We fit out training workshops for technical colleges and small assembly firms. We need a seven-axis collaborative robot arm on its own pedestal, with a two-finger gripper, that students can work beside.

1. 50 a year. Works cost up to €15,000 each, without the control cabinet.
2. It handles 3.5 kg at full reach.
3. The fingertips reach 700 mm from the pedestal's axis, at heights from 500 to 700 mm above the floor. The arm swings through at least 300°, and makes half a turn in 2 s when stretched and loaded.
4. It takes parts up to 45 mm wide and grips with 70 N.
5. If power fails, the arm holds its pose and its part. A push of at most 150 N at the fingertips of the stretched arm must free a trapped hand. When power returns, the arm knows its position without moving.
6. A 100 N push at the fingertips does no damage.
7. Our other tools have the ISO 9409-1-31.5-4-M5 flange and must fit in place of the gripper.
8. Our cabinet gives 48 V DC, 500 W, and a CAN bus. Its cable ends in an M16 plug with two power and two signal poles. No cable may hang where a sleeve can catch it.
9. Floor space is 650 × 600 mm, on concrete that may be drilled. The whole weighs at most 60 kg. The rooms are dry.
10. Customers keep spares: no more than three kinds of complete joint drive.
11. The maker is a general machine builder, with casting, moulding, sheet work, machining, gear cutting, welding, printing, coating and circuit assembly in house or nearby, and the usual catalogue suppliers.

**Design reasoning**

**What the stretched arm asks**

The worst pose is the arm straight out with 3.5 kg in the fingers. I put the shoulder axis 712 mm above the floor, just over the upper working height. The farthest point is then √(700² + 212²) = 731 mm away. A straight arm can't push its hand further out or choose its angle, so I want some reach to spare. Shoulder to elbow is 226 mm, elbow to wrist 225 and wrist to fingertips 358.5, which makes 809.5 mm.

The load's centre lies 797 mm from the shoulder: 3.5 × 9.81 × 0.797 = 27 N m. I estimate the arm's own weight at another 21, so the shoulder, J2, must hold 48 N m. The same sum gives about 28 at the elbow, J4, and 14 at the wrist, J6. The roll joints J3 and J5 see those same 28 and 14 when the joint after them is bent square. J1 only accelerates the arm, and J7 only turns the part.

Seven ready-made joint modules would take most of the €15,000, so I build the drives from frameless motors and bare gear sets. A planetary gear would be cheaper still. But 5 arc minutes of backlash at the shoulder is 1.2 mm at the fingers, so I take strain-wave gears.

Two sizes cover all seven joints. J1 to J4 have a size 25 set at 160:1 and a 0.52 N m motor. At 65 % efficiency that is 0.52 × 160 × 0.65 = 54 N m, with a peak of 110 against the gear's 123. J5 to J7 have a size 17 set at 120:1 and 0.21 N m: 16 N m, with a peak of 36 against 37. J7's current is limited to 5 N m rated and 10 peak. Seven large drives would simplify spares, but their bought parts weigh 0.3 kg more each. At J5 to J7 that adds 4 N m to the shoulder, which has only 6 in hand.

Each output runs in one crossed-roller bearing, 50 × 66 × 8 or 40 × 56 × 8 mm, which takes thrust and tilt together. A spring-applied brake sits on every motor shaft: 0.4 N m × 160 = 64 N m at the large joints, 0.18 × 120 = 22 at the small. Two magnetic discs, one on the rotor and one on the output, tell the board where the joint stands at switch-on.

**The same limb three times**

A roll joint carries a stem, the stem a ring with a pitch drive, and that a side plate with the cradle of the next roll joint. Neighbouring axes cross, so only the side plates and the gripper lie off centre. A fork round each pitch joint would be stiffer, but it needs a second bearing and a second plate per joint. I accept a single plate and deepen it. It is milled from 7075, with ribs under its cover and a keel inside, 9 mm deep on the upper arm and 6 on the others.

The joint between plate and cradle needs care. Six M4 screws keep at least 3.2 kN each, and their radii add up to 132 mm on the upper arm, so friction holds 0.15 × 3,200 × 0.132 = 63 N m. The shoulder's rated torque puts 47 N m there and its peak 96. Two 5 mm dowels take the difference; on the forearm that is at most (110 − 55) / 0.035 = 1,570 N each, or 52 MPa against 240. Plate and cradle are reamed together so that the dowels have next to no play.

Rings and cradles are milled from 6061, and the drive cases are turned. The plate covers and cable guards are printed in PA12, because 50 or 100 of each kind a year would not pay for moulds.

A cable along the outside would need loops to allow the swing, and loops catch sleeves. So each drive has a tube through its middle, and a 3.4 mm four-core cable runs on the axis, where it only twists. It carries 48 V and CAN from board to board.

**Fingers**

A lead screw would lie across the servo's shaft and need a corner drive. A pinion straight on the servo moves two opposed racks instead. At a 5 mm pitch radius, 1 N m gives 200 N, or 100 N a rack, which leaves 30 % for friction above the 70 N asked. With rubber pads at a friction of 0.5, that holds 70 N against the part's 34. The servo's worm keeps the grip without power.

The gripper's neck is its weakest section: 42CrMo4, 6 mm thick with a 2 mm bore for the servo lead. A 100 N push 112 mm away bends it with 11.2 N m, or 535 MPa, and about 700 in its fillets, against the 900 that hardened 42CrMo4 bears. At 5 mm it would be 940 MPa, with nothing left.

**A pedestal that would tip**

Standing free, 50 kg on feet 190 mm from the middle resists 490 × 0.19 = 93 N m. The shoulder's peak alone is 110, and I estimate 230 N m at floor level when it jerks the upright arm. More footprint or ballast would break the limits, so four M10 anchors hold the base. At 320 mm spacing two of them share the pull, about 360 N each; across a corner one takes about 460.

The base is milled from aluminium plate. Its 435 × 504 × 46 mm block weighs 27 kg, where steel would weigh 79. A hollow iron casting might cost less at 50 a year, but it needs a pattern and its mass is harder to keep down. The column is a 139.7 mm steel tube welded to a turned foot and head. Both ends are faced and drilled after welding, so that J1 stands square.

**Putting it together**

Each drive is built on the bench as a gear half and a motor half. The column goes on the base and J1 on the column. Then stem, ring, pitch drive, cable guard, plate and the next roll drive follow three times, and the gripper last. The base must be anchored before the arm runs.

Service has its price. A cable length is threaded with bare crimped contacts, which are then clicked into the plug. A roll joint's board is reached only after its drive has been taken off the arm. Plate and cradle are replaced as a pair.

**Against the brief**

- Volume and cost: not costed; it must be priced before release. Self-built drives in two sizes, printed covers and no moulds or patterns serve it.
- 3.5 kg at full reach: met, 48 of 54 N m at J2 and 14 of 16 at J6. Level fingers hold a part only if its centre lies within about 25 mm of the pads' middle.
- Reach: met, 809.5 mm against 731. Gripping straight down works only closer in, to about 425 mm from the axis at 500 mm height, and not at all above about 650 mm, because the wrist bends by 110° at most.
- Swing: met, 340°. The controller sets this range; no arm joint has a hard stop. Without power, a push can turn a roll joint past its range, which twists the cable and puts the reading a turn out; stops must be added.
- Half a turn in 2 s: about 1.7 s at 120°/s, to be tested.
- 45 mm parts: met, 50 mm. 70 N grip: to be tested.
- Holding without power: met, 64 against 48 N m and 22 against 14. Position at switch-on: met within the joints' ranges.
- Freeing a hand: missed in some poses. The large brakes slip at about 64 / 0.65 = 98 N m, so a sideways push needs 121 N. With elbow and wrist rolled on their sides, a straight lift of the loaded arm needs (98 + 48) / 0.81 = 180 N. A push along the arm, or one along the pitch axes of an upright arm, turns no joint at all. The arm needs a battery-fed button that opens one brake at a time, so that it can be folded away by hand; how the battery reaches the brakes over the four-core cable has to be worked out, and whoever presses the button must hold the arm up. The buyer must be asked whether it may replace the push. The model that follows lacks this button; no arm may be delivered before it is in.
- 100 N push: the neck bears it; the finger slides, the neck's seat in the lid and the wrist's gears are to be tested. With the load, the push puts 50 N m on J5's or J6's gears and 129 on J2's, above their 37 and 123; the maker's shock limits must be confirmed first.
- Tool flange: met in its sizes, but not yet for changing tools. It lies behind the gripper's box, with a Ø20 recess, a Ø40 nose and a Ø5 pin hole. A Ø45 nose would suit no tool that centres on the outside, and a pin fixed in it would keep out tools without a hole, so the pin sits in the gripper's box. But the gripper's plug is too wide for the hole in that box, and the CAN bus's end resistor leaves with it; a connector and a terminator must be added. The step behind the nose leaves 2.5 mm of metal. A 100 N push 195 mm away puts 19.5 N m on it, or 16 N on each millimetre of the nose's edge. With 4.3 mm to the middle of the wall that makes about 65 MPa, against the 240 that 6061-T6 bears.
- Supply: J2, J4 and J6 lifting together at full speed draw about 340 W before motor heat and electronics; to be tested. The M16 inlet fits. No cable hangs in a loop, but up to 18 mm of it would show beside each pitch drive, before its plug. A guard on each ring's foot, held by two screws, covers that stretch and the plug, and stays about 20 mm clear of the folded arm. Another 17 mm shows at the back of J1's housing, 4 mm deep in the opening through which a finger reaches the plug. That opening still needs a removable lid, which the model lacks.
- Floor space: met, 567 × 515 mm with the inlet. Mass: about 50 kg, met.
- Dry rooms: met, and needed, since the drives' rear windows are open.
- Spares: met, two kinds.
- Students beside it: not shown. The fingertips move at up to 1.7 m/s with J1 or J2 alone and at over 4 m/s with all joints together, and the folded arm's 20 mm gap is under the 25 that spare a finger. Contact forces, speeds and gaps need a risk assessment before release.

The side plates remain the soft spot. I estimate that 34 N sideways at the tool bends them by about 2 mm, and that the loaded arm sways at about 9 Hz. Quick moves will need time to settle.

design.py (build123d, millimetres) builds the pieces and their assembly, and ends with product, the parts list, where each made piece names the folder of its shop programs. Its other words: bodies: what moves as one, the first standing still; joins: how the copies of a body hold; joints: a tree, each at 0 in the pose drawn; stops: copies that meet at the end of a range; couples: gears, screws, belts and cables; cables: drawn only; order: each copy with the way it comes from, and how far; show: about six seconds of the product at work; stands: false if it is held, hung or bolted down; mounted: what a wall, door or bench holds; carries: the load of its use; yearly: how many are made in a year; spec: the ratings, loads, sizes and flows of such a product; drives: what moves each axis; tools: tool points with their payload; tolerances: datums, sizes and fits that matter, by piece. Part 1 of 3:

FILE: design.py
import functools
import math
from types import SimpleNamespace

from build123d import *


# ---------------------------------------------------------------- shop sizes
PITCH = {2: 0.4, 2.5: 0.45, 3: 0.5, 4: 0.7, 5: 0.8, 6: 1, 8: 1.25, 16: 1.5}
CLEAR = {2: 2.4, 2.5: 2.9, 3: 3.4, 4: 4.5, 5: 5.5, 6: 6.6, 8: 9}
CAP_HEAD = {2: 3.8, 2.5: 4.5, 3: 5.5, 4: 7, 5: 8.5, 6: 10, 8: 13}  # ISO 4762
CAP_SINK = {2: 4.2, 2.5: 5, 3: 6, 4: 7.5, 5: 9, 6: 11, 8: 15}
BUTTON_SINK = {3: 6, 4: 8, 5: 10}  # for ISO 7380
CONE_HEAD = 2.24  # ISO 10642, times the thread
CONE_SINK = {2: 4.8, 2.5: 6, 4: 9}  # wide enough for the largest head to lie below the face
FIT = 0.02  # off the radius of a pilot
BOND = 0.03  # glue line
GRIP = 0.03  # off the bore that a ground tube is pressed into
EDGE, LEAD = 0.3, 0.5  # broken edge, lead-in
DOWEL_D, DOWEL_L = 4, 12
TIGHT, SNUG = 0.02, 0.02  # undersize reamer for a dowel; oversize one for its other end, where it carries torque
SEAT, JOURNAL = 0.012, 0.006  # off the bore of a bearing seat in aluminium, N7; on its shaft, k5
PILOT_PRESS = 0.02  # on the diameter of the pilots that keep a reducer in line: a light press, which their screws draw home
NIP = 0.1  # a seat is so much shorter than the ring that is clamped on it, whose width is 0 to 0.075 under
FLOAT = 0.2  # a shoulder short of what must not be clamped


def polar(r, angle):
    return r * math.cos(math.radians(angle)), r * math.sin(math.radians(angle))


def circle_of(r, angles):
    return [polar(r, a) for a in angles]


def corners(x, y):
    return [(x, y), (-x, y), (-x, -y), (x, -y)]


# ---------------------------------------------------------------- pedestal
BASE_W, BASE_D, BASE_H, BASE_CORNER, BASE_ROUND = 435, 504, 47, 9, 6
BAR_SPAN, BAR_W, BAR_LOW, BAR_TOP, BAR_IN = 567, 70, 16, 32, 0.3
BAR_BLEND, BAR_CORNER, BAR_ROUND, BAR_ROUND_FROM, BAR_ROOT = 8, 4, 2, 230, 8.5
NOTCH_MOUTH, NOTCH_W, NOTCH_D = 166, 106, 52
DIP_R, DIP_DEPTH, DIP_SLOPE = 36, 14, 40  # the hollow in the notch's upper edge
SCALLOP_L, SCALLOP_D = 320, 14
SCOOP_R, SCOOP_IN, SCOOP_RUN, SCOOP_FALL = 235, 150, 3.4, 18  # cone: radius and nearest x on top, run for 1 of fall
RISE_Y, RISE_W, RISE_Z = (100, 245), (185, 217), (49, 58)  # raised pad at the back
BASE_SEAT, BASE_SPOT, BASE_BORE, BASE_WALL, CHANNEL_W, CHANNEL_H = 45, 23, 40, 14, 28, 28
INLET_Z, INLET_THREAD = 15, 16
BASE_UNDER, FEET, RUBBER_D, RUBBER_H, RUBBER_STUD = 1, corners(190, 225), 40, 10, (8, 23)
ANCHORS, ANCHOR_CLEAR, ANCHOR_SINK, ANCHOR_SEAT, ANCHOR_CAP_H = corners(160, 200), 11, 18, 30, 4  # M10 floor anchors under flush caps
MOUNT_Z = 535.5
TUBE_D, TUBE_WALL = 139.7, 4  # EN 10219 tube
TUBE_SEAT = (134, 16)  # bored in both ends, wider than any bore that the standard allows
PLUG_R, FACING = TUBE_SEAT[0] / 2 - 0.05, 1  # the plugs of foot and head; what their outer faces keep until the column is welded
FOOT_R, FOOT_H, FOOT_PLUG, FOOT_BORE = 84, 11, 25, 80
FOOT_BOLTS = circle_of(53, range(0, 360, 60))
HEAD_R, HEAD_T, HEAD_H, HEAD_SPIGOT = 113.5, 28, 54, 6
HEAD_BORE, HEAD_WEB, HEAD_ROOM = 88, 18, 122
TUBE_FROM, TUBE_TO = BASE_SEAT + FOOT_H, MOUNT_Z - HEAD_H

# J1 housing: z = 0 on its top, +x to the back
HOUSING_H, HOUSING_FOOT_H, HOUSING_FOOT, HOUSING_TURN = 82.5, 24.5, (92, 100), 95
HOUSING_FLAT_W, HOUSING_WINDOW = 44, (41, 22, 8)  # window: width, height, corner
HOUSING_BOLTS, HOUSING_DOWELS = corners(37, 41), [(26, 44), (-26, -44)]
HOUSING_BOLT_SEAT, HOUSING_DOWEL_IN, PLUG_WAY_OVER = 17, 6, 1.5
HOUSING_SIDE_HOLES = [(y, -12.5 - 26.5 * k) for y in (-12.75, 12.75) for k in range(3)]
BIG_DOWEL_D, BIG_DOWEL_L = 5, 12

# ---------------------------------------------------------------- actuators
# z = 0 is the front face of the ring that holds one, +z its output, +x the side of its bus socket.
RING_PLATE, RING_RIM, RING_GAP, RING_ROUND = 4, 6, 0.1, 1.5
MOUNT_SEAT, FOOT_SIDE, FOOT_SIDE_SINK = 2.2, 18, 7.2  # the two screws beside the foot lie in wider bores
CAP_LIP, CAP_PILOT_R, BELT_FRONT = 1.5, 31, -14  # the small cap's pilot; where the large case widens round its circular spline
CASE_ANGLES, MOUNT_SCREW_L = (32, 148, 212, 328), 12
KEY_TOP, KEY_HOLE_TOP = -1.4, -1.2  # the dowels that take an actuator's torque into its holder
FLEX_WALL, FLEX_ROOM, GEAR_GAP, SPLINE_SCREW = 0.4, 1.3, 0.3, 3
FRONT_BEARING, REAR_BEARING, BEARING_LIP = (15, 21, 4), (12, 18, 4), 0.6  # 6702 and 6701
NOSE_FLATS, ABUTMENT_R, SHAFT_D, SHAFT_FLATS, SHAFT_BORE, DISC_SEAT = 13.85, 8.3, 14, 13, 8.6, 11  # the rotor's shaft
CAM_FLATS = 14  # in the wave generator's hub, which is centred by its round bore alone
AIR_GAP, MAGNET_T, IRON_T, ROTOR_DISC_T, ROTOR_LIP = 0.4, 1.6, 1.8, 2, 0.4
GUIDE_D, GUIDE_BORE, SEAL = 8, 5.5, (12, 3)  # the cable tube and its seal
MOUTH, MOUTH_SEAT = (9, 1, 4, 5), (6, 4.5)  # the tube's bush: flange, its thickness, shank, bore; its seat
CODE_D, CODE_T, CHIP_H, CHIP_GAP = 30, 1.5, 0.9, 0.4  # encoder discs, one on either side of the board, and the air between each and its chip
CODE_GAP = CHIP_H + CHIP_GAP
CODE_HUB, CODE_SETTING = (9.6, 2), 0.7  # the output's disc has a hub, and slides so far either way on its tube to be set
GUARD_R, GUARD_WALL, GUARD_GAP = 15.6, 1, 0.4  # the wall between the rotor's disc and the leads, and its gap to the board
PILOT_D, PILOT_H, WASHER_T = 14, 2, 2
OUT_ANGLES, WASHER_ANGLES, OUT_DOWEL_H = range(30, 360, 60), (120, 240), 4  # the output's two dowels stand so far out of its face
LEAD_SLOT, LEAD_D, LEAD_BEND = (10, 3), 1.3, 4  # the way of the motor's lead
BRAKE_L, BRAKE_BORE_R, BRAKE_THREAD, BRAKE_SINK = 9, 9.5, 5, 2.2
BRAKE_HOLES, BRAKE_LEAD_R, BRAKE_LEAD_ANGLE, BRAKE_LEAD_HOLE = circle_of(13, (20, 200)), 18.6, 150, 3
BRAKE_LEAD = polar(BRAKE_LEAD_R, BRAKE_LEAD_ANGLE)
COLLAR_R, COLLAR_WALL, COLLAR_L, COLLAR_FLOOR, COLLAR_LEDGE, LEDGE_R = 38, 2, 14.5, 1.5, 4.9, 28
WINDOW_W, PORT_W, PORT_ANGLE = 27, 6, 256
BOARD_R, BOARD_T, BOARD_BORE = 35.5, 1.6, 10.5
POSTS, POST_L, POST_AF, POST_STUD = circle_of(32, range(45, 360, 90)), 8, 4.5, 6
COVER_H, COVER_BEVEL, COVER_SEAT, COVER_SKIN = 6.5, 5, 2, 1.5
COVER_BAND, COVER_FALL, COVER_SLOPE = 40, 3.8, 30
COVER_ROOM = (25, 38)  # radius and width
CANS, CAN_ROOM = [(-18, 13), (18, 13), (-18, -13)], (10, 3.2)  # the board's three 8 x 10.2 capacitors, and their pockets in the cover
FIN_COUNT, FIN_PITCH, FIN_SLOT, FIN_FROM, FIN_DEEP = 11, 3.4, 1.5, 29, 3
PANEL_W, PANEL_Y, PANEL_GROOVE = 28, (-14.5, 12), (1.5, 0.6)
HATCH_R, LAMP_Y, LAMP_L, LAMP_W = 21.5, 21, 9, 2
LATCH_FROM, LATCH_R, LATCH_CORNER, COVER_NOTCH_W = 26.5, 35.5, 2.5, 7  # the windows over the side sockets follow the rim; the screws' seats are open to it
SOCKET_W, SOCKET_H, SOCKET_L, SOCKET_MOUTH, PLUG_L = 24, 5.5, 10, 33, 9
INNER_W, INNER_T, INNER_H, INNER_PLUG_H, INNER_Y = 18, 5.5, 6.5, 6.3, -18.5
BOOT_W, BOOT_L, LATCH = 4.8, 4.5, (6, 0.3, 1)  # a plug's strain relief; its latch: width, barb, length
SOCKET_PINS, INNER_PINS, BUS_DRILLS = (-7.5, -2.5, 3.5, 7), (-6, -1.5, 3, 6), (1.6, 1.6, 0.9, 0.9)  # 48 V, return and the CAN pair
PHASE_X, PHASE_Y, PHASE_DRILL = (-6.4, 2.1, 10.6), 21, 1.4  # the motor socket's legs
HEAT_PINS, BRAKE_PINS, SERVO_PINS, SIGNAL_DRILL = [(13.7, 22.2), (13.7, 20.2)], [(19.8, -13.2), (21.8, -13.2)], [(x, -15.5) for x in (8.7, 11, 13.3)], 0.7
# Low sockets under a board: x, y, the way that the mouth looks along y.
MOTOR_SOCKET, BRAKE_SOCKET, SERVO_SOCKET = ((-8.2, 15), (19.2, 25.2), 1), ((18.3, 23.3), (-15.6, -11.2), 1), ((7, 15), (-17.5, -13), 1)
LOW_H, LOW_PLUG_L, LOW_NOSE_L = 3, 3, 2.5
STEM_HEAD_T, FOOT_W, FOOT_BLEND, FOOT_UNDER, SADDLE_FROM = 7, 47, 12, 3, 21
FOOT_PAD_H, FOOT_PAD_IN, FOOT_PAD_ANGLE = 1.2, 3, 33  # the raised pad on a ring's face, round the two screws beside its foot
FOOT_ANGLES, PEG_ANGLES, FOOT_SPIGOT, CABLE_SLOT = (60, 120, 240, 300), (90, 270), 5, 5
DOG_W, DOG_IN, DOG_OUT, DOG_T, DOG_LEG, DOG_GAP = 25, 10, 11.5, 4.5, 7, 2.5
DOG_SCREW, DOG_HOLES = 4, [(-4, -7), (-4, 7)]  # from the flange's rim
ZERO_PIN_D, ZERO_PIN_AT = 3, 3.5  # the setting pin that the dog is laid against to zero its joint, from the flange's rim
SHIELD_FROM, SHIELD_W, SHIELD_ROOM, SHIELD_WALL, SHIELD_SEAT = 36, 44, 25.2, 2, 4  # the guard over a pitch joint's cable and plug


def actuator(**sizes):
    """One size of joint, with the places along its axis that follow from its sizes."""
    j = SimpleNamespace(**sizes)
    j.mount_angles = [FOOT_SIDE, -FOOT_SIDE, *range(j.mount_step, 360, j.mount_step)]
    j.mount_holes = circle_of(j.mount_r, j.mount_angles)
    j.case_holes, j.keys = circle_of(j.body_r - 2.4, CASE_ANGLES), circle_of(j.key_r, (j.key_angle, j.key_angle + 180))
    j.case_thread_to = -RING_PLATE - j.case_screw_l - 1
    j.race_in, j.race_out = j.bearing[0] / 2, j.bearing[1] / 2
    j.lip_r = j.race_in + 0.68 * (j.race_out - j.race_in)
    j.race_front = j.boss_top - CAP_LIP
    j.race_back = j.race_front - j.bearing[2]
    j.face = j.race_front + WASHER_T  # the output face
    j.hub_front = j.race_front - NIP
    j.washer_r = j.race_in + 2
    j.out_holes, j.out_dowels, j.washer_holes = circle_of(j.out_r, OUT_ANGLES), circle_of(j.out_r, (0, 180)), circle_of(j.out_r, WASHER_ANGLES)
    j.flex_face = j.race_back - j.shoulder
    j.flex_seat = j.flex_face - j.flex_boss[2]
    j.flex_holes, j.spline_holes = circle_of(*j.flex_circle), circle_of(j.spline_circle[0], j.spline_angles)
    j.spline_front = j.flex_face - j.cup_l
    j.spline_back = j.spline_front - j.spline_t
    j.nose = j.spline_front - GEAR_GAP  # the front of wave generator and rotor
    j.plate_r, j.plate_back = j.stator_r + 0.6, j.spline_back - j.plate_t
    j.bearing_front = j.spline_back - BEARING_LIP
    j.bearing_back = j.bearing_front - FRONT_BEARING[2]
    j.stack_front = j.plate_back - 0.3 - j.winding
    j.stack_back = j.stack_front - j.stack
    j.coil_in, j.coil_out = j.gap_r + 1.3, j.stator_r - 1.7
    j.iron_r = j.gap_r - AIR_GAP - MAGNET_T - IRON_T  # the magnet ring's bore
    j.disc_front, j.disc_back = j.stack_back + ROTOR_DISC_T, j.stack_back - ROTOR_LIP
    j.wall_front = j.stack_back - j.winding - 0.3
    j.wall_back = j.wall_front - j.wall_t
    j.waist_in = j.waist_r - 2
    j.bulkhead = j.collar + 3
    j.floor = j.collar - COLLAR_FLOOR
    j.ledge = j.collar - COLLAR_LEDGE
    j.board_back = j.ledge - BOARD_T
    j.collar_end = j.collar - COLLAR_L
    j.rotor_end, j.code_face = j.ledge + CODE_GAP, j.board_back - CODE_GAP
    j.tube_end = j.code_face - CODE_T - CODE_SETTING
    j.foot_holes, j.pegs, j.peg_d = circle_of(j.out_r, FOOT_ANGLES), circle_of(j.out_r, PEG_ANGLES), CAP_SINK[j.out_screw[0]]
    j.dog_holes = [tuple((Rot(0, 0, j.dog_angle) * Pos(j.flange_r + x, y)).position)[:2] for x, y in DOG_HOLES]
    j.zero_hole = (-j.flange_r - ZERO_PIN_AT, -(DOG_W + ZERO_PIN_D) / 2)
    j.guard_holes = [(j.foot - 3.5, y) for y in (-17.5, 17.5)]
    j.pad_holes = [(side * y, z) for side in (-1, 1) for y, z in (j.pad_front, *((j.pad_y, z) for z in j.pad_z))]  # the front pair is set in, to follow the plate's tip
    j.pad_dowels = [(y, sum(j.pad_z) / 2) for y in (-j.pad_y, j.pad_y)]
    return j


EIGHTHS = [22.5 + 45 * n for n in range(8)]
LARGE = actuator(
    name="Large", ring_r=45.5, body_r=42.5, mount_r=39.5, mount_step=60, collar=-53,
    sleeve=23, pad=46, pad_w=56, wall_l=48, wall_x=16, foot=47, stem_at=21,
    flange_r=33, flange_top=8.5, stem_r=14.5, stem_l=47, stem_head_r=24.5, stem_blend=5, dog_angle=90, flat=(28.5, 19),
    boss_r=35, boss_top=1.5, bearing=(50, 66, 8), shoulder=1.5, out_r=19.5, out_screw=(4, 12), foot_screw=(5, 10), bore_r=11, key_r=38.5, key_angle=90,
    cap_back=-5.5, case_screw_l=12, belt_r=43.4,
    gear_size=25, ratio=160, flex_r=31.75, flex_boss=(24, 40, 2), flex_circle=(16, range(15, 360, 30)), flex_screw=(4, 10), cup_l=10,
    spline_r=42.5, spline_t=7, spline_circle=(37.5, range(15, 360, 30)),  # the standard size 25 ring: 85 outside, twelve holes on 75
    spline_angles=range(45, 316, 30),  # two of its holes lie behind mounting screws; the other ten M3 hold 225 N m
    spline_press=0.04,  # tight even at the low limit of the ring's h7
    spline_screw_l=16, spline_seat=-16, can_r=42.5, joint=-24.2, plate_t=1.5,
    stator_r=34.5, gap_r=23, stack=10, winding=2, wall_t=2, taper=(-36, 37), lead_r=26.7,
    waist_r=31.5, brake_r=24, pad_y=20, pad_z=(-28.5, -43), pad_front=(19.5, -20), hub_floor=4)
SMALL = actuator(
    name="Small", ring_r=40.5, body_r=38, mount_r=34, mount_step=45, collar=-41.5, waist_r=25,
    sleeve=20, pad=42.5, pad_w=52, wall_l=42, wall_x=19, foot=43, stem_at=19,
    flange_r=29.5, flange_top=9.5, stem_r=13.25, stem_l=55, stem_head_r=23.5, stem_blend=1.5, dog_angle=0, flat=None,
    boss_r=29.5, boss_top=3, bearing=(40, 56, 8), shoulder=1.2, out_r=16.5, out_screw=(3, 10), foot_screw=(4, 10), bore_r=10, key_r=34.5, key_angle=112.5,
    cap_back=-9, case_screw_l=16, belt_r=38,
    gear_size=17, ratio=120, flex_r=21.6, flex_boss=(11, 27.2, 1.7), flex_circle=(10.5, range(18, 360, 36)), flex_screw=(3, 10), cup_l=7.5,
    spline_r=30, spline_t=5, spline_circle=(27, EIGHTHS), spline_angles=EIGHTHS,  # the standard size 17 ring: 60 outside, eight holes on 54
    spline_press=PILOT_PRESS,  # the motor housing's press on the spigot adds to it
    spline_screw_l=8, spline_seat=-11.7, can_r=31.6, joint=-15, plate_t=1.3,
    stator_r=30, gap_r=19.5, stack=5, winding=1.25, wall_t=1.5, lead_r=21.1,
    taper=(-23, 30.5),
    brake_r=19.5, pad_y=17.5, pad_z=(-21, -37), pad_front=(14.5, -13), hub_floor=3.5)

# ---------------------------------------------------------------- link plates
# x from the pitch axis toward the tip, z = 0 on the inner face.
SKIN, SKIRT_GAP, HUB_BLEND = 1.5, 0.3, 10
CROWN = [(0, 0), (0.07, 0.22), (0.26, 0.48), (0.53, 0.75), (0.8, 0.94), (1, 1)]  # share of the way in, share of the height
RIDGE_W, RIDGE_HUB_R, RIDGE_BLEND = 19, 16, 90
SLOT_W, SLOT_ROUND, DISH_R, DISH_DEEP, TIP_IN = 15, 1.5, 13, 3, 6.5
PRY_ANGLE, PRY_W, PRY_DEEP = -70, 1.2, 0.7  # the nick in the rim of the upper arm's cover
PAD_SEAT, PAD_SCREW_L, REBATE, BARB = 6, 12, (1, 2.2), (0.7, 20)
PLUG_WINDOW, RIB_FROM, RIB_PAST, RIB_SHORT = (7.5, 25.6, 2.1), 10, 4.5, 12.5  # ribs run from the hub over the cradle, and end short of the tip screw
KEEL_GAP, HUB_BORE = 1, 25  # between the keel on the inner face and the cradle; the room in which the cable turns
CABLE_D, CABLE_BEND, CABLE_Y = 3.4, 10.4, 10.4


def link(**sizes):
    k = SimpleNamespace(**sizes)
    k.boss_l = k.roll.pad - k.pitch.stem_at - k.pitch.face
    k.boss_r = k.pitch.out_r + CAP_SINK[k.pitch.out_screw[0]] / 2 + 3.5
    k.pad_holes = [(k.length + z, y) for y, z in k.roll.pad_holes]
    k.pad_dowels = [(k.length + z, y) for y, z in k.roll.pad_dowels]
    k.tip_hole = (k.tip + k.half - TIP_IN, 0)
    k.plug_x = k.length + k.roll.board_back - SOCKET_H / 2
    return k


UPPER = link(name="Upper arm", pitch=LARGE, roll=LARGE, length=132, hub_r=36.5, half=26.5, tip=107, thick=10, crown=11, keel=9, slot=(46.5, 79.5))
FORE = link(name="Forearm", pitch=LARGE, roll=SMALL, length=127, hub_r=36.5, half=24.5, tip=104, thick=10, crown=10, keel=6, slot=(40, 77))
HAND = link(name="Hand", pitch=SMALL, roll=SMALL, length=127, hub_r=31.5, half=24, tip=104, thick=8, crown=10, keel=6, slot=(39.5, 77.5))

# ---------------------------------------------------------------- wrist and gripper
# z = 0 on the front of the J7 cradle, +x across the fingers.
ADAPTER_R, ADAPTER_FROM, ADAPTER_TO, ADAPTER_NOSE_R, ADAPTER_WAIST = 31, 5.5, 42.5, 24.9, (28.3, 25)
HUB_R, HUB_WALL, HUB_TO, ADAPTER_SEAT_R = 23, 3.5, 33, 24.8
ADAPTER_ROWS, ADAPTER_ANGLES = (16.5, 29), (48, 142, 218, 322)  # one row at the back is 10 degrees out, so that it goes on one way only
MARK_ANGLE, MARK_Z, MARK_D, MARK_R = 300, 32, 2, 24.5  # the small blind hole behind the adapter's nose
TOOL_HOLES, TOOL_DOWEL, TOOL_BORE = circle_of(15.75, range(45, 360, 90)), (15.75, 0), 20  # ISO 9409-1-31.5-4-M5
TOOL_NOSE = (40, 6)  # the flange's outside, on which some tools centre, and its length
BOX_W, BOX_D, BOX_TO, BOX_CORNER, BOX_ROUND, BOX_MOUTH_ROUND = 66, 46, 94, 5, 4, 1
BOX_WALL, BOX_FLOOR, BOX_BORE, BOX_SPIGOT = 2, 4, 10, 2
LID_TO, LID_ROUND, LID_HOLES, LID_SEAT = 102.5, 3, corners(28.5, 19), 98.5
LID_ROOM_TO, LID_POSTS, LID_LIP, LID_THREAD = 99, corners(20, 14.5), 1.5, 7
LID_PAD_R, LID_PAD_H = 12, 1.2
NECK_X, BOSS_R, BOSS_TO = 11, 10, 117.5
NECK_D, NECK_TO, NECK_HUB_D, NECK_FLANGE_D, NECK_FLANGE_T = 6, 121, 10, 24, 3
NECK_COLLAR, NECK_SHANK, NECK_END, NECK_SET_Z, NECK_FLAT, NECK_FLAT_W = 4, 8, 93, 109, 3.4, 5
NECK_COLLAR_D, NECK_BORES, NECK_PILOT, NECK_HOLES = 13, (2, 4), (8, 1.5), circle_of(8.5, range(45, 360, 90))
NECK_THREAD_TO, NECK_ROUND = LID_ROOM_TO + 2, 1.5
WRIST_BOARD, WRIST_BOARD_CORNER = (48, 36), 3
FRAME_FROM, FRAME_X, FRAME_D, FRAME_ARM, FRAME_BACK = 132.5, (-40, 18), 29, 6, 3
FRAME_BEVEL, FRAME_CHEEK_TO, FRAME_SLIT = (5.5, 8.5), 148.5, (1.5, 139, -6)
FRAME_NOTCH = (171.5, 6, 1.5)  # across the edges of both arms: place, width, depth
SERVO_X, SERVO_D, SERVO_TO, HORN_R, HORN_T = (-33, 10.5), 24, 166.5, 9.5, 2
SERVO_HOLES, HORN_HOLES = [(x, y) for x in (-17, -28) for y in (-8, 8)], circle_of(7.3, range(0, 360, 90))
RACK_MODULE, PINION_TEETH, BACKLASH, PINION_SHAFT, PINION_FLANGE = 0.5, 20, 0.06, 6, 1.5
RACK_PITCH, PINION_R = math.pi * RACK_MODULE, RACK_MODULE * PINION_TEETH / 2
RAIL_X = -2.5 * RACK_PITCH  # the rail's middle: half pitches off the pinion, so that both racks are alike
RAIL_L, RAIL_D, RAIL_FROM, RAIL_TO, RAIL_PLATE_T = 87, 34, 178, 186.5, 2
RAIL_RIB = (18, 10, 8)
RAIL_KEY, RAIL_FLOOR, RAIL_WAY, RAIL_BORE, SLIDE = 0.8, 180.4, 82, 12, 0.05
RAIL_SCREWS = [(FRAME_X[0] + FRAME_ARM / 2, 0), (FRAME_X[1] - FRAME_ARM / 2, 0)]
RAIL_THREAD, RAIL_SEAT, RAIL_RELIEF = 7, 183, 3
PLATE_SCREWS, PLATE_ENDS = [(10.5, -14.2), (-10.5, 14.2)], [(-40.5, 0), (40.5, 0)]
OIL_HOLES, PIN_HOLES = [(-29.5, 183), (29.5, 183)], [(x, 184.5) for x in (-41, 0, 41)]
OIL_D, PIN_D, PIN_DEEP = 2, 1.6, 2
RACK_L, RACK_BACK, RACK_T, RACK_GAPS = 48, 11.5, 6, range(-9, 18)
JAW, JAW_OPEN, PAD_T, PAD_L = 22, 25, 1, 36
FINGER_TO, FINGER_W, FINGER_FOOT, FINGER_FOOT_TO, FINGER_ROOT, FINGER_TIP = 231.5, 10, 13, 193, (11, 197), 4
TOOL_Z = FINGER_TO - 13  # the tool point
TONGUE_Y, FINGER_HOLES = (6, 11.2), [(3, 8.6), (10, 8.6)]

# ---------------------------------------------------------------- pose
SWING, SHOULDER, ELBOW, FOREARM_ROLL, WRIST = -13, 65.6, -63.6, 6, -78.6
J1_POSE = SWING - (HOUSING_TURN - 180)  # from the housing's front


# ---------------------------------------------------------------- drawing helpers
def outline(points, plane=Plane.XY):
    """A face through (u, v) corners. A third number rounds that corner, or bevels it if negative."""
    with BuildSketch(plane) as sketch:
        with BuildLine():
            Polyline(*[p[:2] for p in points], close=True)
        make_face()
        for u, v, size in (p for p in points if len(p) == 3):
            corner = sketch.vertices().sort_by_distance((u, v, 0))[0]
            fillet(corner, size) if size > 0 else chamfer(corner, -size)
    return sketch.sketch


def section(points):
    """The half section of a round piece through (r, z) corners."""
    return outline(points, Plane.XZ)


def ring_section(inner, outer, front, back, edge=EDGE):
    return section([(inner, front, -edge), (outer, front, -edge), (outer, back, -edge), (inner, back, -edge)])


def down(z):
    """A face at height z that looks up: holes on it go down."""
    return Plane.XY.offset(z)


def drill(plane, points, d, start, end):
    """Round holes at points of a plane, between two heights above it."""
    with Locations(*[plane.location * Pos(*p, (start + end) / 2) for p in points]):
        Cylinder(d / 2, abs(end - start), mode=Mode.SUBTRACT)


def tap(plane, points, d, start, end):
    """Blind threads: the core hole goes two pitches further."""
    drill(plane, points, d, start, end)
    drill(plane, points, d - PITCH[d], start, end + math.copysign(2 * PITCH[d], end - start))


def sink(plane, points, d, at, way, depth):
    """A 90 degree cone, d across at the height at, that narrows along way."""
    with Locations(*[plane.location * Pos(*p, at + way * depth / 2) * Rot(0 if way > 0 else 180, 0, 0) for p in points]):
        Cone(d / 2, d / 2 - depth, depth, mode=Mode.SUBTRACT)


def countersink(plane, points, d, at, way, end):
    drill(plane, points, CLEAR[d], at, end)
    sink(plane, points, CONE_SINK[d], at, way, (CONE_SINK[d] - d) / 2)


def sunk(d):
    """How far a countersunk head lies below its face."""
    return (CONE_SINK[d] - CONE_HEAD * d) / 2


def block(x, y, z, mode=Mode.ADD):
    """A box between pairs of coordinates."""
    with Locations((sum(x) / 2, sum(y) / 2, sum(z) / 2)):
        Box(abs(x[1] - x[0]), abs(y[1] - y[0]), abs(z[1] - z[0]), mode=mode)


def both(size):
    return -size / 2, size / 2


def level(part, z):
    return part.edges().filter_by(lambda e: abs(e.bounding_box().min.Z - z) < 1e-4 and abs(e.bounding_box().max.Z - z) < 1e-4)


def rim(part, z):
    """The outer edges of the largest flat face at height z."""
    return part.faces().filter_by(Plane.XY).filter_by_position(Axis.Z, z - 1e-4, z + 1e-4).sort_by(SortBy.AREA)[-1].outer_wire().edges()


XY, CENTRE = Plane.XY, [(0, 0)]


# ---------------------------------------------------------------- pedestal
def base_plan():
    x, y = BASE_W / 2, BASE_D / 2
    with BuildSketch() as plan:
        add(outline([(x, y, BASE_CORNER), (-x, y, BASE_CORNER), (-x, -y, BASE_CORNER), (-NOTCH_MOUTH / 2, -y, 12), (-NOTCH_W / 2, NOTCH_D - y, 30),
                     (NOTCH_W / 2, NOTCH_D - y, 30), (NOTCH_MOUTH / 2, -y, 12), (x, -y, BASE_CORNER)]))
        r = (SCALLOP_L ** 2 / 4 + SCALLOP_D ** 2) / (2 * SCALLOP_D)
        with Locations((x - SCALLOP_D + r, 0), (SCALLOP_D - x - r, 0)):
            Circle(r, mode=Mode.SUBTRACT)
        fillet(plan.vertices().filter_by(lambda v: abs(abs(v.Y) - SCALLOP_L / 2) < 0.1), 60)
    return plan.sketch


BAR_Y = (BASE_D / 2 - BAR_IN - BAR_W, BASE_D / 2 - BAR_IN)


def side_bar():
    """The one at +x and +y. Its top blends into the base's wall."""
    (near, far), x, y, tip, r = BAR_Y, BASE_W / 2, BASE_D / 2, BAR_SPAN / 2, BAR_ROUND
    with BuildPart() as blend:
        block((x - 20, BAR_ROUND_FROM), (near - 20, y + 20), (BAR_LOW, BAR_TOP))
        extrude(outline([(x - 20, near - 20), (x - 0.01, near - 20), (x - 0.01, y - 0.01, BASE_CORNER), (x - 20, y - 0.01)], down(BAR_TOP)), BAR_BLEND + 0.5)
        fillet(level(blend, BAR_TOP).filter_by(lambda e: x - 19 < e.center().X < x and near - 19 < e.center().Y < y), BAR_BLEND)
    with BuildPart() as bar:
        with BuildSketch(down(BAR_LOW)) as root:
            add(outline([(x - 15, near - BAR_ROOT - 1), (x - 0.02, near - BAR_ROOT - 1), (x - 0.02, near, BAR_ROOT), (BAR_ROUND_FROM, near), (BAR_ROUND_FROM, far), (x - 15, far)]))
        extrude(amount=BASE_H - BAR_LOW)
        add(blend.part, mode=Mode.INTERSECT)
        for z, up in ((BAR_TOP, 1), (BAR_LOW, -1)):
            for side in (near - 2, far + 2):
                with BuildSketch(Plane((BAR_ROUND_FROM, side, z), (0, 1, 0), (up, 0, 0))) as cutter:
                    Rectangle(r + 2, r, align=(Align.MIN, Align.MAX))
                    with Locations((r + 2, -r)):
                        Circle(r, mode=Mode.SUBTRACT)
                revolve(cutter.sketch, Axis((BAR_ROUND_FROM, side, 0), (0, 0, 1)), mode=Mode.SUBTRACT)
        with BuildPart() as end:
            extrude(outline([(BAR_ROUND_FROM, near), (tip, near, BAR_CORNER), (tip, far, BAR_CORNER), (BAR_ROUND_FROM, far)], down(BAR_LOW)), BAR_TOP - BAR_LOW)
            fillet((rim(end, BAR_TOP) + rim(end, BAR_LOW)).filter_by(lambda e: e.center().X > BAR_ROUND_FROM + 1), r)
    return bar.part


def rise_plan():
    (front, back), (narrow, wide) = RISE_Y, RISE_W
    return outline([(narrow / 2, front, 10), (wide / 2, back, 5), (-wide / 2, back, 5), (-narrow / 2, front, 10)], down(BASE_H))


def channel():
    """The cable's way under the base, from the inlet to the column."""
    with BuildSketch() as way:
        with Locations((0, (BASE_D / 2 - BASE_WALL) / 2)):
            RectangleRounded(CHANNEL_W, BASE_D / 2 - BASE_WALL, 8.5)
    return way.sketch


RISE_SLOPE = (RISE_Z[1] - RISE_Z[0]) / (RISE_Y[1] - RISE_Y[0])
DIP = Pos(0, NOTCH_D - BASE_D / 2, BASE_H - DIP_DEPTH) * Rot(DIP_SLOPE, 0, 0) * Pos(0, 0, DIP_R)
INLET = Plane((0, BASE_D / 2, INLET_Z), (1, 0, 0), (0, 1, 0))


def make_base():
    """Routed from aluminium plate. Four floor anchors, not its weight, take the arm's torques."""
    with BuildPart() as rise:
        extrude(rise_plan(), RISE_Z[1] + 1 - BASE_H)
        split(bisect_by=Plane((0, RISE_Y[0], RISE_Z[0]), (1, 0, 0), (0, -RISE_SLOPE, 1)), keep=Keep.BOTTOM)
    with BuildPart() as bars:
        add(side_bar())
        mirror(about=Plane.YZ)
        mirror(about=Plane.XZ)
    with BuildPart() as base:
        extrude(Pos(0, 0, BASE_UNDER) * base_plan(), BASE_H - BASE_UNDER)
        fillet(rim(base, BASE_H), BASE_ROUND)
        with Locations((SCOOP_IN + SCOOP_R, 0, BASE_H - SCOOP_FALL), (-SCOOP_IN - SCOOP_R, 0, BASE_H - SCOOP_FALL)):
            Cone(SCOOP_R - SCOOP_RUN * SCOOP_FALL, SCOOP_R + SCOOP_RUN, SCOOP_FALL + 1, align=(Align.CENTER, Align.CENTER, Align.MIN), mode=Mode.SUBTRACT)
        with Locations(DIP):
            Cylinder(DIP_R, 80, rotation=(90, 0, 0), mode=Mode.SUBTRACT)
        add([bars.part, rise.part])
        drill(XY, CENTRE, 2 * FOOT_R + 1, BASE_SEAT, BASE_H + 1)
        drill(XY, CENTRE, BASE_BORE, 0, BASE_H)
        extrude(channel(), CHANNEL_H, mode=Mode.SUBTRACT)
        drill(XY, FOOT_BOLTS, CLEAR[8], 0, BASE_H)
        drill(XY, FOOT_BOLTS, CAP_SINK[8], 0, BASE_SPOT)
        drill(INLET, CENTRE, INLET_THREAD, 1, -BASE_WALL - 3)
        drill(XY, ANCHORS, ANCHOR_CLEAR, 0, BASE_H)
        drill(XY, ANCHORS, ANCHOR_SINK, ANCHOR_SEAT, BASE_H)
        drill(XY, FEET, RUBBER_D + 2, 0, RUBBER_H)
        tap(XY, FEET, RUBBER_STUD[0], RUBBER_H, RUBBER_H + RUBBER_STUD[1] + 2)
    return base.part


def column_tube_section():
    outer, inner, seat, deep, length = TUBE_D / 2, TUBE_D / 2 - TUBE_WALL, TUBE_SEAT[0] / 2, TUBE_SEAT[1], TUBE_TO - TUBE_FROM
    return section([(seat, 0, -LEAD), (outer, 0), (outer, length), (seat, length, -LEAD), (seat, length - deep), (inner, length - deep), (inner, deep), (seat, deep)])


def make_column_tube():
    with BuildPart() as tube:
        revolve(column_tube_section(), Axis.Z)
    return tube.part


def facing_pad(inner, outer, stock):
    """What a face at z = 0 keeps until after welding."""
    return [(inner, 0), (inner, stock), (outer, stock), (outer, 0)] if stock else []


def column_foot_section(stock=0):
    return section([(FOOT_BORE / 2, 0, -1), *facing_pad(FOOT_BORE / 2 + 2, FOOT_R - 2, -stock), (FOOT_R, 0, -LEAD), (FOOT_R, FOOT_H, 7), (PLUG_R, FOOT_H),
                    (PLUG_R, FOOT_PLUG, -1), (FOOT_BORE / 2, FOOT_PLUG, -1)])


def make_column_foot():
    with BuildPart() as foot:
        revolve(column_foot_section(), Axis.Z)
        drill(XY, FOOT_BOLTS, 8, 0, FOOT_PLUG)
    return foot.part


def column_head_section(stock=0):
    return section([(HEAD_BORE / 2, 0, -1), *facing_pad(HEAD_BORE / 2 + 2, HEAD_R - 2, stock), (HEAD_R, 0, 1.5), (HEAD_R, -HEAD_T, 3),
                    (TUBE_D / 2 + 2.5, -HEAD_T - 4.5, 15), (TUBE_D / 2, -HEAD_H),
                    (PLUG_R, -HEAD_H), (PLUG_R, -HEAD_H - HEAD_SPIGOT, -1), (HEAD_ROOM / 2, -HEAD_H - HEAD_SPIGOT, -LEAD),
                    (HEAD_ROOM / 2, -HEAD_WEB, 1), (HEAD_BORE / 2, -HEAD_WEB, -1)])


def make_column_head():
    with BuildPart() as head:
        revolve(column_head_section(), Axis.Z)
        drill(XY, HOUSING_BOLTS, 6, 0, -HEAD_WEB)
        drill(XY, HOUSING_DOWELS, BIG_DOWEL_D - TIGHT, 0, -HEAD_WEB)
    return head.part


# ---------------------------------------------------------------- what holds the actuators
def ring_front(j):
    """Pilot bore and screw holes of the plate that an actuator is screwed to."""
    drill(XY, CENTRE, 2 * j.boss_r, 0, -RING_PLATE)
    sink(XY, CENTRE, 2 * (j.boss_r + LEAD), -RING_PLATE, 1, 2 * LEAD)
    drill(XY, j.mount_holes, CLEAR[3], 0, -RING_PLATE)
    drill(XY, j.mount_holes[:2], FOOT_SIDE_SINK, FOOT_PAD_H, -MOUNT_SEAT)
    drill(XY, j.mount_holes[2:], BUTTON_SINK[3], 0, -MOUNT_SEAT)


def case_pockets(j, through=False):
    """Room for the heads of the actuator's case screws, and the reamed holes of its two dowels.."""
    drill(XY, j.case_holes, CAP_SINK[2], -RING_PLATE, 0 if through else -1.8)
    drill(XY, j.keys, DOWEL_D + SNUG, -RING_PLATE, 0 if through else KEY_HOLE_TOP)
    drill(XY, j.keys, DOWEL_D - 0.2, -RING_PLATE, KEY_HOLE_TOP + 0.5)


def actuator_room(j, depth):
    drill(XY, CENTRE, 2 * (j.body_r + RING_GAP), -RING_PLATE, -depth)
    drill(XY, CENTRE, 2 * (j.belt_r + RING_GAP), BELT_FRONT + LEAD, -depth)


def plug_way():
    """Open to the back, where a finger reaches the bus plug of J1."""
    with BuildSketch(down(-HOUSING_H)) as way:
        with Locations((LARGE.body_r, 0)):
            RectangleRounded(35, SOCKET_W + 8, 4.5)
    return way.sketch


def housing_window():
    (width, height, corner), sill = HOUSING_WINDOW, HOUSING_FOOT_H - HOUSING_H
    return outline([(width / 2, sill, 3.5), (width / 2, sill + height, corner), (-width / 2, sill + height, corner), (-width / 2, sill, 3.5)], Plane.XZ)


def make_j1_housing():
    j, foot_top = LARGE, HOUSING_FOOT_H - HOUSING_H
    with BuildPart() as housing:
        with BuildSketch() as plan:
            Circle(j.ring_r)
            add(outline([(0, HOUSING_FLAT_W / 2), (-HOUSING_FOOT[0] / 2, HOUSING_FLAT_W / 2, 2), (-HOUSING_FOOT[0] / 2, -HOUSING_FLAT_W / 2, 2), (0, -HOUSING_FLAT_W / 2)]))
            fillet(plan.vertices().filter_by(lambda v: abs(math.hypot(v.X, v.Y) - j.ring_r) < 0.01 and v.X < 0), 6.5)  # cutter's radius
        extrude(amount=foot_top)
        fillet(rim(housing, 0), RING_ROUND)
        with BuildSketch(down(foot_top)):
            RectangleRounded(*HOUSING_FOOT, 6)
        extrude(amount=-HOUSING_FOOT_H)
        actuator_room(j, HOUSING_H)
        extrude(plug_way(), HOUSING_FOOT_H + PLUG_WAY_OVER, mode=Mode.SUBTRACT)
        extrude(housing_window(), HOUSING_FOOT[1], both=True, mode=Mode.SUBTRACT)
        ring_front(j)
        case_pockets(j, through=True)
        drill(XY, [j.zero_hole], ZERO_PIN_D, 0, -RING_PLATE)
        drill(XY, HOUSING_BOLTS, CLEAR[6], foot_top, -HOUSING_H)
        drill(XY, HOUSING_BOLTS, CAP_SINK[6], foot_top, HOUSING_BOLT_SEAT - HOUSING_H)
        drill(XY, HOUSING_DOWELS, BIG_DOWEL_D + 0.1, -HOUSING_H, HOUSING_DOWEL_IN - HOUSING_H)
        drill(Plane.YZ, HOUSING_SIDE_HOLES, 3, -HOUSING_FOOT[0], -30)
    return housing.part


def stem_section(j):
    head = j.stem_l - STEM_HEAD_T
    return section([(PILOT_D / 2, j.face, -EDGE), (j.flange_r, j.face, -EDGE), (j.flange_r, j.flange_top, 1),
                    (j.stem_r, j.flange_top, j.stem_blend), (j.stem_r, head, 1), (j.stem_head_r, head, 1), (j.stem_head_r, j.stem_l, -LEAD),
                    (j.bore_r, j.stem_l, -LEAD), (j.bore_r, j.flange_top), (PILOT_D / 2, j.flange_top, -EDGE)])


def stem_seat(j):
    return j.flange_top - j.out_screw[0] - 0.2


def stem(j):
    d = j.out_screw[0]
    with BuildPart() as part:
        revolve(stem_section(j), Axis.Z)
        if j.flat:
            with Locations(Rot(0, 0, j.flat[1])):
                block((j.flat[0], j.flange_r + 1), both(2 * j.flange_r), (0, j.flange_top), Mode.SUBTRACT)
        drill(XY, j.out_holes, CLEAR[d], 0, j.flange_top)
        drill(XY, j.out_holes, j.peg_d - 0.2, stem_seat(j), j.stem_l)  # screw and driver pass the upper flange
        drill(XY, j.pegs, j.peg_d, j.stem_l, j.stem_l - STEM_HEAD_T - 1)  # two of these ways are reamed, and take the ring's pegs
        drill(XY, j.foot_holes, j.foot_screw[0], j.stem_l, j.stem_l - STEM_HEAD_T - 1)
        drill(XY, j.out_dowels, DOWEL_D + SNUG, j.face, j.face + OUT_DOWEL_H + 0.3)
        drill(XY, j.out_dowels, DOWEL_D - 0.2, j.face, j.face + OUT_DOWEL_H + 0.8)
        drill(XY, j.dog_holes, DOG_SCREW, 0, j.flange_top)
    return part.part


def make_large_stem():
    return stem(LARGE)


def make_small_stem():
    return stem(SMALL)

def make_stop_dog():
    """Screwed on a stem's flange, whose rim is x = 0. Its side is laid against a setting pin to zero the joint; with the pin out, nothing stands in its way."""
    with BuildPart() as dog:
        extrude(outline([(-DOG_IN, DOG_W / 2, 1), (-DOG_IN, -DOG_W / 2, 1), (DOG_OUT, -DOG_W / 2, 3), (DOG_OUT, DOG_W / 2, 3)], down(-DOG_LEG)), DOG_LEG + DOG_T)
        block((-DOG_IN, DOG_GAP), both(DOG_W), (-DOG_LEG, 0), Mode.SUBTRACT)
        countersink(XY, DOG_HOLES, DOG_SCREW, DOG_T, -1, 0)
    return dog.part


def on_foot(j, points):
    """Points of the stem's upper flange, on the ring's side plane: (y, z)."""
    return [(y, x - j.stem_at) for x, y in points]


def foot_keys(j):
    """The pilot in the stem's bore, and two pegs that carry the roll joint's whole peak torque, at about 100 MPa, should the screws' friction fail."""
    with BuildSketch(Plane.YZ.offset(j.foot)) as keys:
        with Locations(*on_foot(j, CENTRE)):
            Circle(j.bore_r - FIT)
        with Locations(*on_foot(j, j.pegs)):
            Circle(j.peg_d / 2 - FIT)
    return keys.sketch


def ring_plan(j, inset=0):
    with BuildSketch() as plan:
        Circle(j.ring_r - inset)
        Rectangle(j.foot - inset, FOOT_W - 2 * inset, align=(Align.MIN, Align.CENTER))
        fillet(plan.vertices().filter_by(lambda v: abs(math.hypot(v.X, v.Y) + inset - j.ring_r) < 0.01 and v.X > 0), FOOT_BLEND - inset)
    return plan.sketch


def foot_pad(j):
    with BuildSketch() as pad:
        add(ring_plan(j, FOOT_PAD_IN))
        add(outline([(0, 0), *circle_of(2 * j.foot, both(2 * FOOT_PAD_ANGLE))]), mode=Mode.INTERSECT)
        Circle(j.boss_r, mode=Mode.SUBTRACT)
    return pad.sketch


def pitch_ring(j):
    d, axis = j.foot_screw[0], on_foot(j, CENTRE)
    with BuildPart() as ring:
        extrude(ring_plan(j), -2 * j.stem_at)
        fillet(rim(ring, 0), RING_ROUND)
        extrude(foot_pad(j), FOOT_PAD_H)
        block((-j.foot, SADDLE_FROM), both(2 * j.foot), (-RING_RIM, -2 * j.stem_at), Mode.SUBTRACT)
        actuator_room(j, 2 * j.stem_at)
        extrude(foot_keys(j), FOOT_SPIGOT)
        chamfer(ring.edges().group_by(Axis.X)[-1], LEAD)
        drill(Plane.YZ, axis, 2 * j.bore_r - 6, 0, j.foot + FOOT_SPIGOT)
        block((0, j.foot + FOOT_SPIGOT), both(CABLE_SLOT), (-j.stem_at, -2 * j.stem_at), Mode.SUBTRACT)
        drill(Plane.YZ, on_foot(j, j.foot_holes), CLEAR[d], 0, j.foot)
        drill(Plane.YZ, on_foot(j, j.foot_holes), BUTTON_SINK[d], 0, j.foot - FOOT_UNDER)
        tap(XY, j.guard_holes, 2.5, -2 * j.stem_at, 4.5 - 2 * j.stem_at)
        ring_front(j)
        case_pockets(j)
    return ring.part


def make_large_ring():
    return pitch_ring(LARGE)


def make_small_ring():
    return pitch_ring(SMALL)


def cable_guard(j):
    """Covers the bus cable between the ring's foot and the side plug, and the plug. It goes on from behind, and is cut out round the stem's upper flange."""
    front, inside = -2 * j.stem_at, j.board_back - SOCKET_H - 0.5
    back, out = inside - SHIELD_WALL, j.foot + SHIELD_WALL
    with BuildPart() as guard:
        extrude(outline([(SHIELD_FROM, SHIELD_W / 2), (SHIELD_FROM, -SHIELD_W / 2), (out, -SHIELD_W / 2, 3), (out, SHIELD_W / 2, 3)], down(back)), front - back)
        fillet(rim(guard, back).filter_by(lambda e: e.center().X > SHIELD_FROM + 0.1), 1.5)
        drill(XY, CENTRE, 2 * (COLLAR_R + 1.5), front, back)
        block((0, j.foot + SKIRT_GAP), both(SHIELD_ROOM), (inside, front), Mode.SUBTRACT)
        drill(Plane.YZ, on_foot(j, CENTRE), 2 * j.stem_head_r + 1, j.foot, out + 1)
        drill(XY, j.guard_holes, CLEAR[2.5], front, back)
        drill(XY, j.guard_holes, CAP_SINK[2.5], front - SHIELD_SEAT, back)
    return guard.part


def make_large_cable_guard():
    return cable_guard(LARGE)


def make_small_cable_guard():
    return cable_guard(SMALL)


def cradle_flank(j):
    """What is cut away behind the sleeve, seen from the side."""
    return outline([(-j.pad, -j.sleeve), (0, -j.sleeve, 10), (j.wall_x, -j.wall_l), (-j.pad, -j.wall_l)], Plane.XZ)


def cradle(j):
    corner = math.hypot(j.pad, j.pad_w / 2)
    touch = math.degrees(math.atan2(j.pad_w / 2, j.pad) + math.acos(j.ring_r / corner))
    with BuildPart() as part:
        with BuildSketch() as plan:
            with BuildLine():
                ThreePointArc(polar(j.ring_r, touch), (-j.ring_r, 0), polar(j.ring_r, -touch))
                FilletPolyline(polar(j.ring_r, -touch), (j.pad, -j.pad_w / 2), (j.pad, j.pad_w / 2), polar(j.ring_r, touch), radius=3)
            make_face()
        extrude(amount=-j.wall_l)
        fillet(rim(part, 0), RING_ROUND)
        extrude(cradle_flank(j), j.pad + 5, both=True, mode=Mode.SUBTRACT)
        actuator_room(j, j.wall_l)
        ring_front(j)
        case_pockets(j)
        if j is SMALL:
            drill(XY, [j.zero_hole], ZERO_PIN_D, 0, -RING_PLATE)
        drill(Plane.YZ, j.pad_holes, 4, j.pad, j.wall_x + 10)
        drill(Plane.YZ, j.pad_dowels, BIG_DOWEL_D - TIGHT, j.pad, j.wall_x + 10)
    return part.part


def make_large_cradle():
    return cradle(LARGE)


def make_small_cradle():
    return cradle(SMALL)


def link_plan(k, z, hub_r, half, blend=HUB_BLEND):
    """A round hub that flows into an arm with a round tip."""
    x = math.sqrt((hub_r + blend) ** 2 - (half + blend) ** 2)
    u, v = x * hub_r / (hub_r + blend), (half + blend) * hub_r / (hub_r + blend)
    with BuildSketch(down(z)) as plan:
        with BuildLine():
            ThreePointArc((u, v), (-hub_r, 0), (u, -v))
            RadiusArc((u, -v), (x, -half), blend)
            Line((x, -half), (k.tip, -half))
            ThreePointArc((k.tip, -half), (k.tip + half, 0), (k.tip, half))
            Line((k.tip, half), (x, half))
            RadiusArc((x, half), (u, v), blend)
        make_face()
    return plan.sketch


def link_slot(k, z, more=0):
    with BuildSketch(down(z)) as slot:
        with Locations((sum(k.slot) / 2, 0)):
            SlotOverall(k.slot[1] - k.slot[0] + 2 * more, SLOT_W + 2 * more)
    return slot.sketch


def link_notch(k):
    """The roll joint's plug goes in through this window, and its cable comes up here.."""
    with BuildSketch() as notch:
        with Locations((k.plug_x - 4.5, SLOT_W / 2)):
            RectangleRounded(16, PLUG_WINDOW[1] - SLOT_W, 2.5)
        with Locations((k.plug_x, 0)):
            RectangleRounded(*PLUG_WINDOW)
    return notch.sketch


def crown_height(k, wall, up):
    return k.thick + 0.5 + up * (k.crown - 0.5 - wall)


def crown_level(k, z, inset, inward):
    """A contour of the crown: outside, or so far in from there."""
    return link_plan(k, z, k.hub_r - inset + inward * (RIDGE_HUB_R - k.hub_r), k.half - inset + inward * (RIDGE_W / 2 - k.half), HUB_BLEND + inset + inward * RIDGE_BLEND)


def rib_reliefs(k):
    """The seats of the cradle's screws are open to the side, and the cable runs in a channel beside the slot."""
    first, last = min(k.pad_holes)[0], max(k.pad_holes)[0]
    room, near, far = CAP_SINK[4] / 2 + 1, -SLOT_W / 2 - 1 - SKIRT_GAP, PLUG_WINDOW[1] / 2
    with BuildSketch() as reliefs:
        for side in (-1, 1):
            with Locations((first - room, side * (k.roll.pad_y - room))):
                RectangleRounded(last - first + 4 * room, 4 * room, room, align=(Align.MIN, Align.MIN if side > 0 else Align.MAX))
        with Locations((0, near)):
            RectangleRounded(max(k.slot[1], k.plug_x + PLUG_WINDOW[0] / 2) + RIB_PAST, far - near, room, align=(Align.MIN, Align.MIN))
    return reliefs.sketch


def rib_steps(k):
    """Metal fills the crown in steps, from the hub to the cradle's front screws: the height and plan of each step.."""
    steps, end = [], k.tip_hole[0] - RIB_SHORT
    for inward, up in CROWN[1:4]:
        top, start = crown_height(k, SKIN, up) - SKIRT_GAP, RIB_FROM + inward * 2 * RIB_FROM
        with BuildSketch(down(top)) as step:
            add(crown_level(k, 0, SKIN + SKIRT_GAP, inward))
            with Locations(((start + end) / 2, 0)):
                Rectangle(end - start, 2 * k.hub_r, mode=Mode.INTERSECT)
            add(rib_reliefs(k), mode=Mode.SUBTRACT)
        steps.append((top, step.sketch))
    return steps


def link_keel(k):
    """Deepens the plate on its inner face, from the hub to the cradle, on either side of slot, plug and the roll joint's collar."""
    end, fork = k.length - k.roll.wall_l - KEEL_GAP, PLUG_WINDOW[1] / 2
    with BuildSketch() as keel:
        Rectangle(end, 2 * (k.half - SKIN - SKIRT_GAP - REBATE[0]), align=(Align.MIN, Align.CENTER))
        with Locations((k.slot[0] + SLOT_W / 2 - fork, 0)):
            SlotOverall(k.length, 2 * fork, align=(Align.MIN, Align.CENTER), mode=Mode.SUBTRACT)
        fillet(keel.vertices().group_by(Axis.X)[-1], 2)
        Circle(k.boss_r)
        fillet(keel.vertices().filter_by(lambda v: v.X > 0 and abs(math.hypot(v.X, v.Y) - k.boss_r) < 0.01), HUB_BLEND)
    return keel.sketch


def link_plate(k):
    """The plate that carries the load; its screws and the bus cable lie under the cover."""
    j, inset, top, floor = k.pitch, SKIN + SKIRT_GAP, k.thick + k.crown, k.pitch.hub_floor - k.boss_l
    with BuildPart() as plate:
        extrude(link_plan(k, REBATE[1], k.hub_r - inset, k.half - inset, HUB_BLEND + inset), k.thick - REBATE[1])
        inset += REBATE[0]
        extrude(link_plan(k, 0, k.hub_r - inset, k.half - inset, HUB_BLEND + inset), REBATE[1])
        with Locations((0, 0, -k.boss_l / 2)):
            Cylinder(k.boss_r, k.boss_l)
        extrude(link_keel(k), -k.keel)
        for height, step in rib_steps(k):
            extrude(step, height - k.thick, dir=(0, 0, -1))
        drill(XY, CENTRE, HUB_BORE, floor, top)
        extrude(link_slot(k, 0), top, mode=Mode.SUBTRACT)
        extrude(link_notch(k), top, mode=Mode.SUBTRACT)
        drill(XY, CENTRE, PILOT_D, -k.boss_l, 0)
        sink(XY, CENTRE, PILOT_D + 2 * LEAD, -k.boss_l, 1, 2 * LEAD)
        drill(XY, j.out_holes, CLEAR[j.out_screw[0]], -k.boss_l, floor)
        drill(XY, j.out_holes, CAP_SINK[j.out_screw[0]], floor, top)
        drill(XY, j.out_dowels, DOWEL_D + SNUG, -k.boss_l, OUT_DOWEL_H + 0.3 - k.boss_l)
        drill(XY, j.out_dowels, DOWEL_D - 0.2, -k.boss_l, OUT_DOWEL_H + 0.8 - k.boss_l)
        drill(XY, k.pad_holes, CLEAR[4], 0, k.thick)
        drill(XY, k.pad_holes, CAP_SINK[4], PAD_SEAT, k.thick)
        drill(XY, k.pad_dowels, BIG_DOWEL_D, 0, k.thick)  # H7 on the m6 dowels, a transition fit: they take what a peak adds to the screws' friction
        sink(XY, k.pad_dowels, BIG_DOWEL_D + 2 * EDGE, 0, 1, 2 * EDGE)
        drill(XY, [k.tip_hole], 4, 0, k.thick)
    return plate.part


def crowned(k, wall):
    """The cover's outer body, or with a wall the room in it."""
    with BuildPart() as body:
        loft([crown_level(k, crown_height(k, wall, up), wall, inward) for inward, up in CROWN])
        extrude(link_plan(k, -wall, k.hub_r - wall, k.half - wall, HUB_BLEND + wall), k.thick + 0.5 + wall)
    return body.part


def link_cover(k):
    top, inside = k.thick + k.crown, k.half - SKIN
    with BuildPart() as room:
        add(crowned(k, SKIN))
        extrude(link_slot(k, k.thick, 1), k.crown, mode=Mode.SUBTRACT)
        drill(XY, CENTRE, 2 * (DISH_R + SKIN), top - DISH_DEEP - SKIN, top)
        drill(XY, [k.tip_hole], BUTTON_SINK[4] + 3, k.thick, top)
    with BuildPart() as cover:
        add(crowned(k, 0))
        add(room.part, mode=Mode.SUBTRACT)
        extrude(link_slot(k, 0), top, mode=Mode.SUBTRACT)
        revolve(section([(0, top - DISH_DEEP), (DISH_R - 1.5, top - DISH_DEEP, 2), (DISH_R + 0.5, top + 1), (0, top + 1)]), Axis.Z, mode=Mode.SUBTRACT)
        fillet([edge for wire in cover.faces().filter_by(Plane.XY).sort_by(Axis.Z)[-1].inner_wires() for edge in wire.edges()], SLOT_ROUND)  # the lips of slot and dish
        drill(XY, [k.tip_hole], CLEAR[4], k.thick, top)
        drill(XY, [k.tip_hole], BUTTON_SINK[4], k.thick + SKIN, top)
        if k is UPPER:
            with Locations(Rot(0, 0, PRY_ANGLE)):
                block((k.hub_r - PRY_DEEP, k.hub_r + 1), both(PRY_W), (0, top), Mode.SUBTRACT)
        for side in (-1, 1):  # barbs that catch in the plate's rebate
            reach, under = side * (inside - SKIRT_GAP - BARB[0]), REBATE[1] - SKIRT_GAP
            extrude(outline([(side * (inside + 0.5), 0), (side * inside, 0), (reach, under - 0.5), (reach, under), (side * (inside + 0.5), under)],
                            Plane.YZ.offset(k.slot[0] + BARB[1] / 2)), BARB[1] / 2, both=True)
    return cover.part


def make_upper_arm_plate():
    return link_plate(UPPER)


def make_forearm_plate():
    return link_plate(FORE)


def make_hand_plate():
    return link_plate(HAND)


def make_upper_arm_cover():
    return link_cover(UPPER)


def make_forearm_cover():
    return link_cover(FORE)


def make_hand_cover():
    return link_cover(HAND)


# ---------------------------------------------------------------- the actuators' own pieces
def bearing_cap_section(j):
    """Its lip bears on the output bearing's outer ring before its flange meets the gear housing. The small one holds the whole ring, and sits on a pilot."""
    seat, back, pilot, floor = j.race_out - SEAT / 2, j.cap_back + NIP, CAP_PILOT_R - PILOT_PRESS / 2, j.race_back + FLOAT
    mouth = [(seat, back, -LEAD)] if j is LARGE else [(pilot, back, -EDGE), (pilot, floor), (seat, floor, -LEAD)]
    return section([(j.lip_r, j.boss_top), (j.boss_r - FIT, j.boss_top, -LEAD), (j.boss_r - FIT, -RING_PLATE), (j.body_r, -RING_PLATE, -EDGE), (j.body_r, back),
                    *mouth, (seat, j.race_front), (j.lip_r, j.race_front)])


def bearing_cap(j):
    with BuildPart() as cap:
        revolve(bearing_cap_section(j), Axis.Z)
        drill(XY, j.mount_holes, CLEAR[3], -RING_PLATE, j.cap_back)
        drill(XY, j.case_holes, CLEAR[2], -RING_PLATE, j.cap_back)
        drill(XY, j.keys, DOWEL_D + 0.2, -RING_PLATE, j.cap_back)
    return cap.part


def make_large_bearing_cap():
    return bearing_cap(LARGE)


def make_small_bearing_cap():
    return bearing_cap(SMALL)


def gear_housing_section(j):
    """Centres the output bearing and the circular spline. The motor housing is centred on the large spline itself, and on a spigot round the small one."""
    room, step, seat, spigot = j.flex_r + FLEX_ROOM, j.race_back - 1.5, j.spline_r - j.spline_press / 2, j.can_r + PILOT_PRESS / 2
    if j is LARGE:
        front = [(j.race_out, j.cap_back, -EDGE), (j.race_out, j.race_back)]
        back = [(seat, j.joint + FLOAT, -EDGE), (j.belt_r, j.joint + FLOAT), (j.belt_r, BELT_FRONT, -LEAD), (j.body_r, BELT_FRONT)]
    else:
        front = [(CAP_PILOT_R, j.cap_back), (CAP_PILOT_R, j.race_back, -EDGE)]
        back = [(seat, j.spline_back + LEAD, -EDGE), (spigot, j.spline_back + LEAD, -EDGE), (spigot, j.joint), (j.body_r, j.joint)]
    return section([(j.body_r, j.cap_back), *front, (j.lip_r, j.race_back), (j.lip_r, step), (room, step), (room, j.spline_front), (seat, j.spline_front), *back])


MOUNT_THREAD_TO = -MOUNT_SEAT - MOUNT_SCREW_L - 1
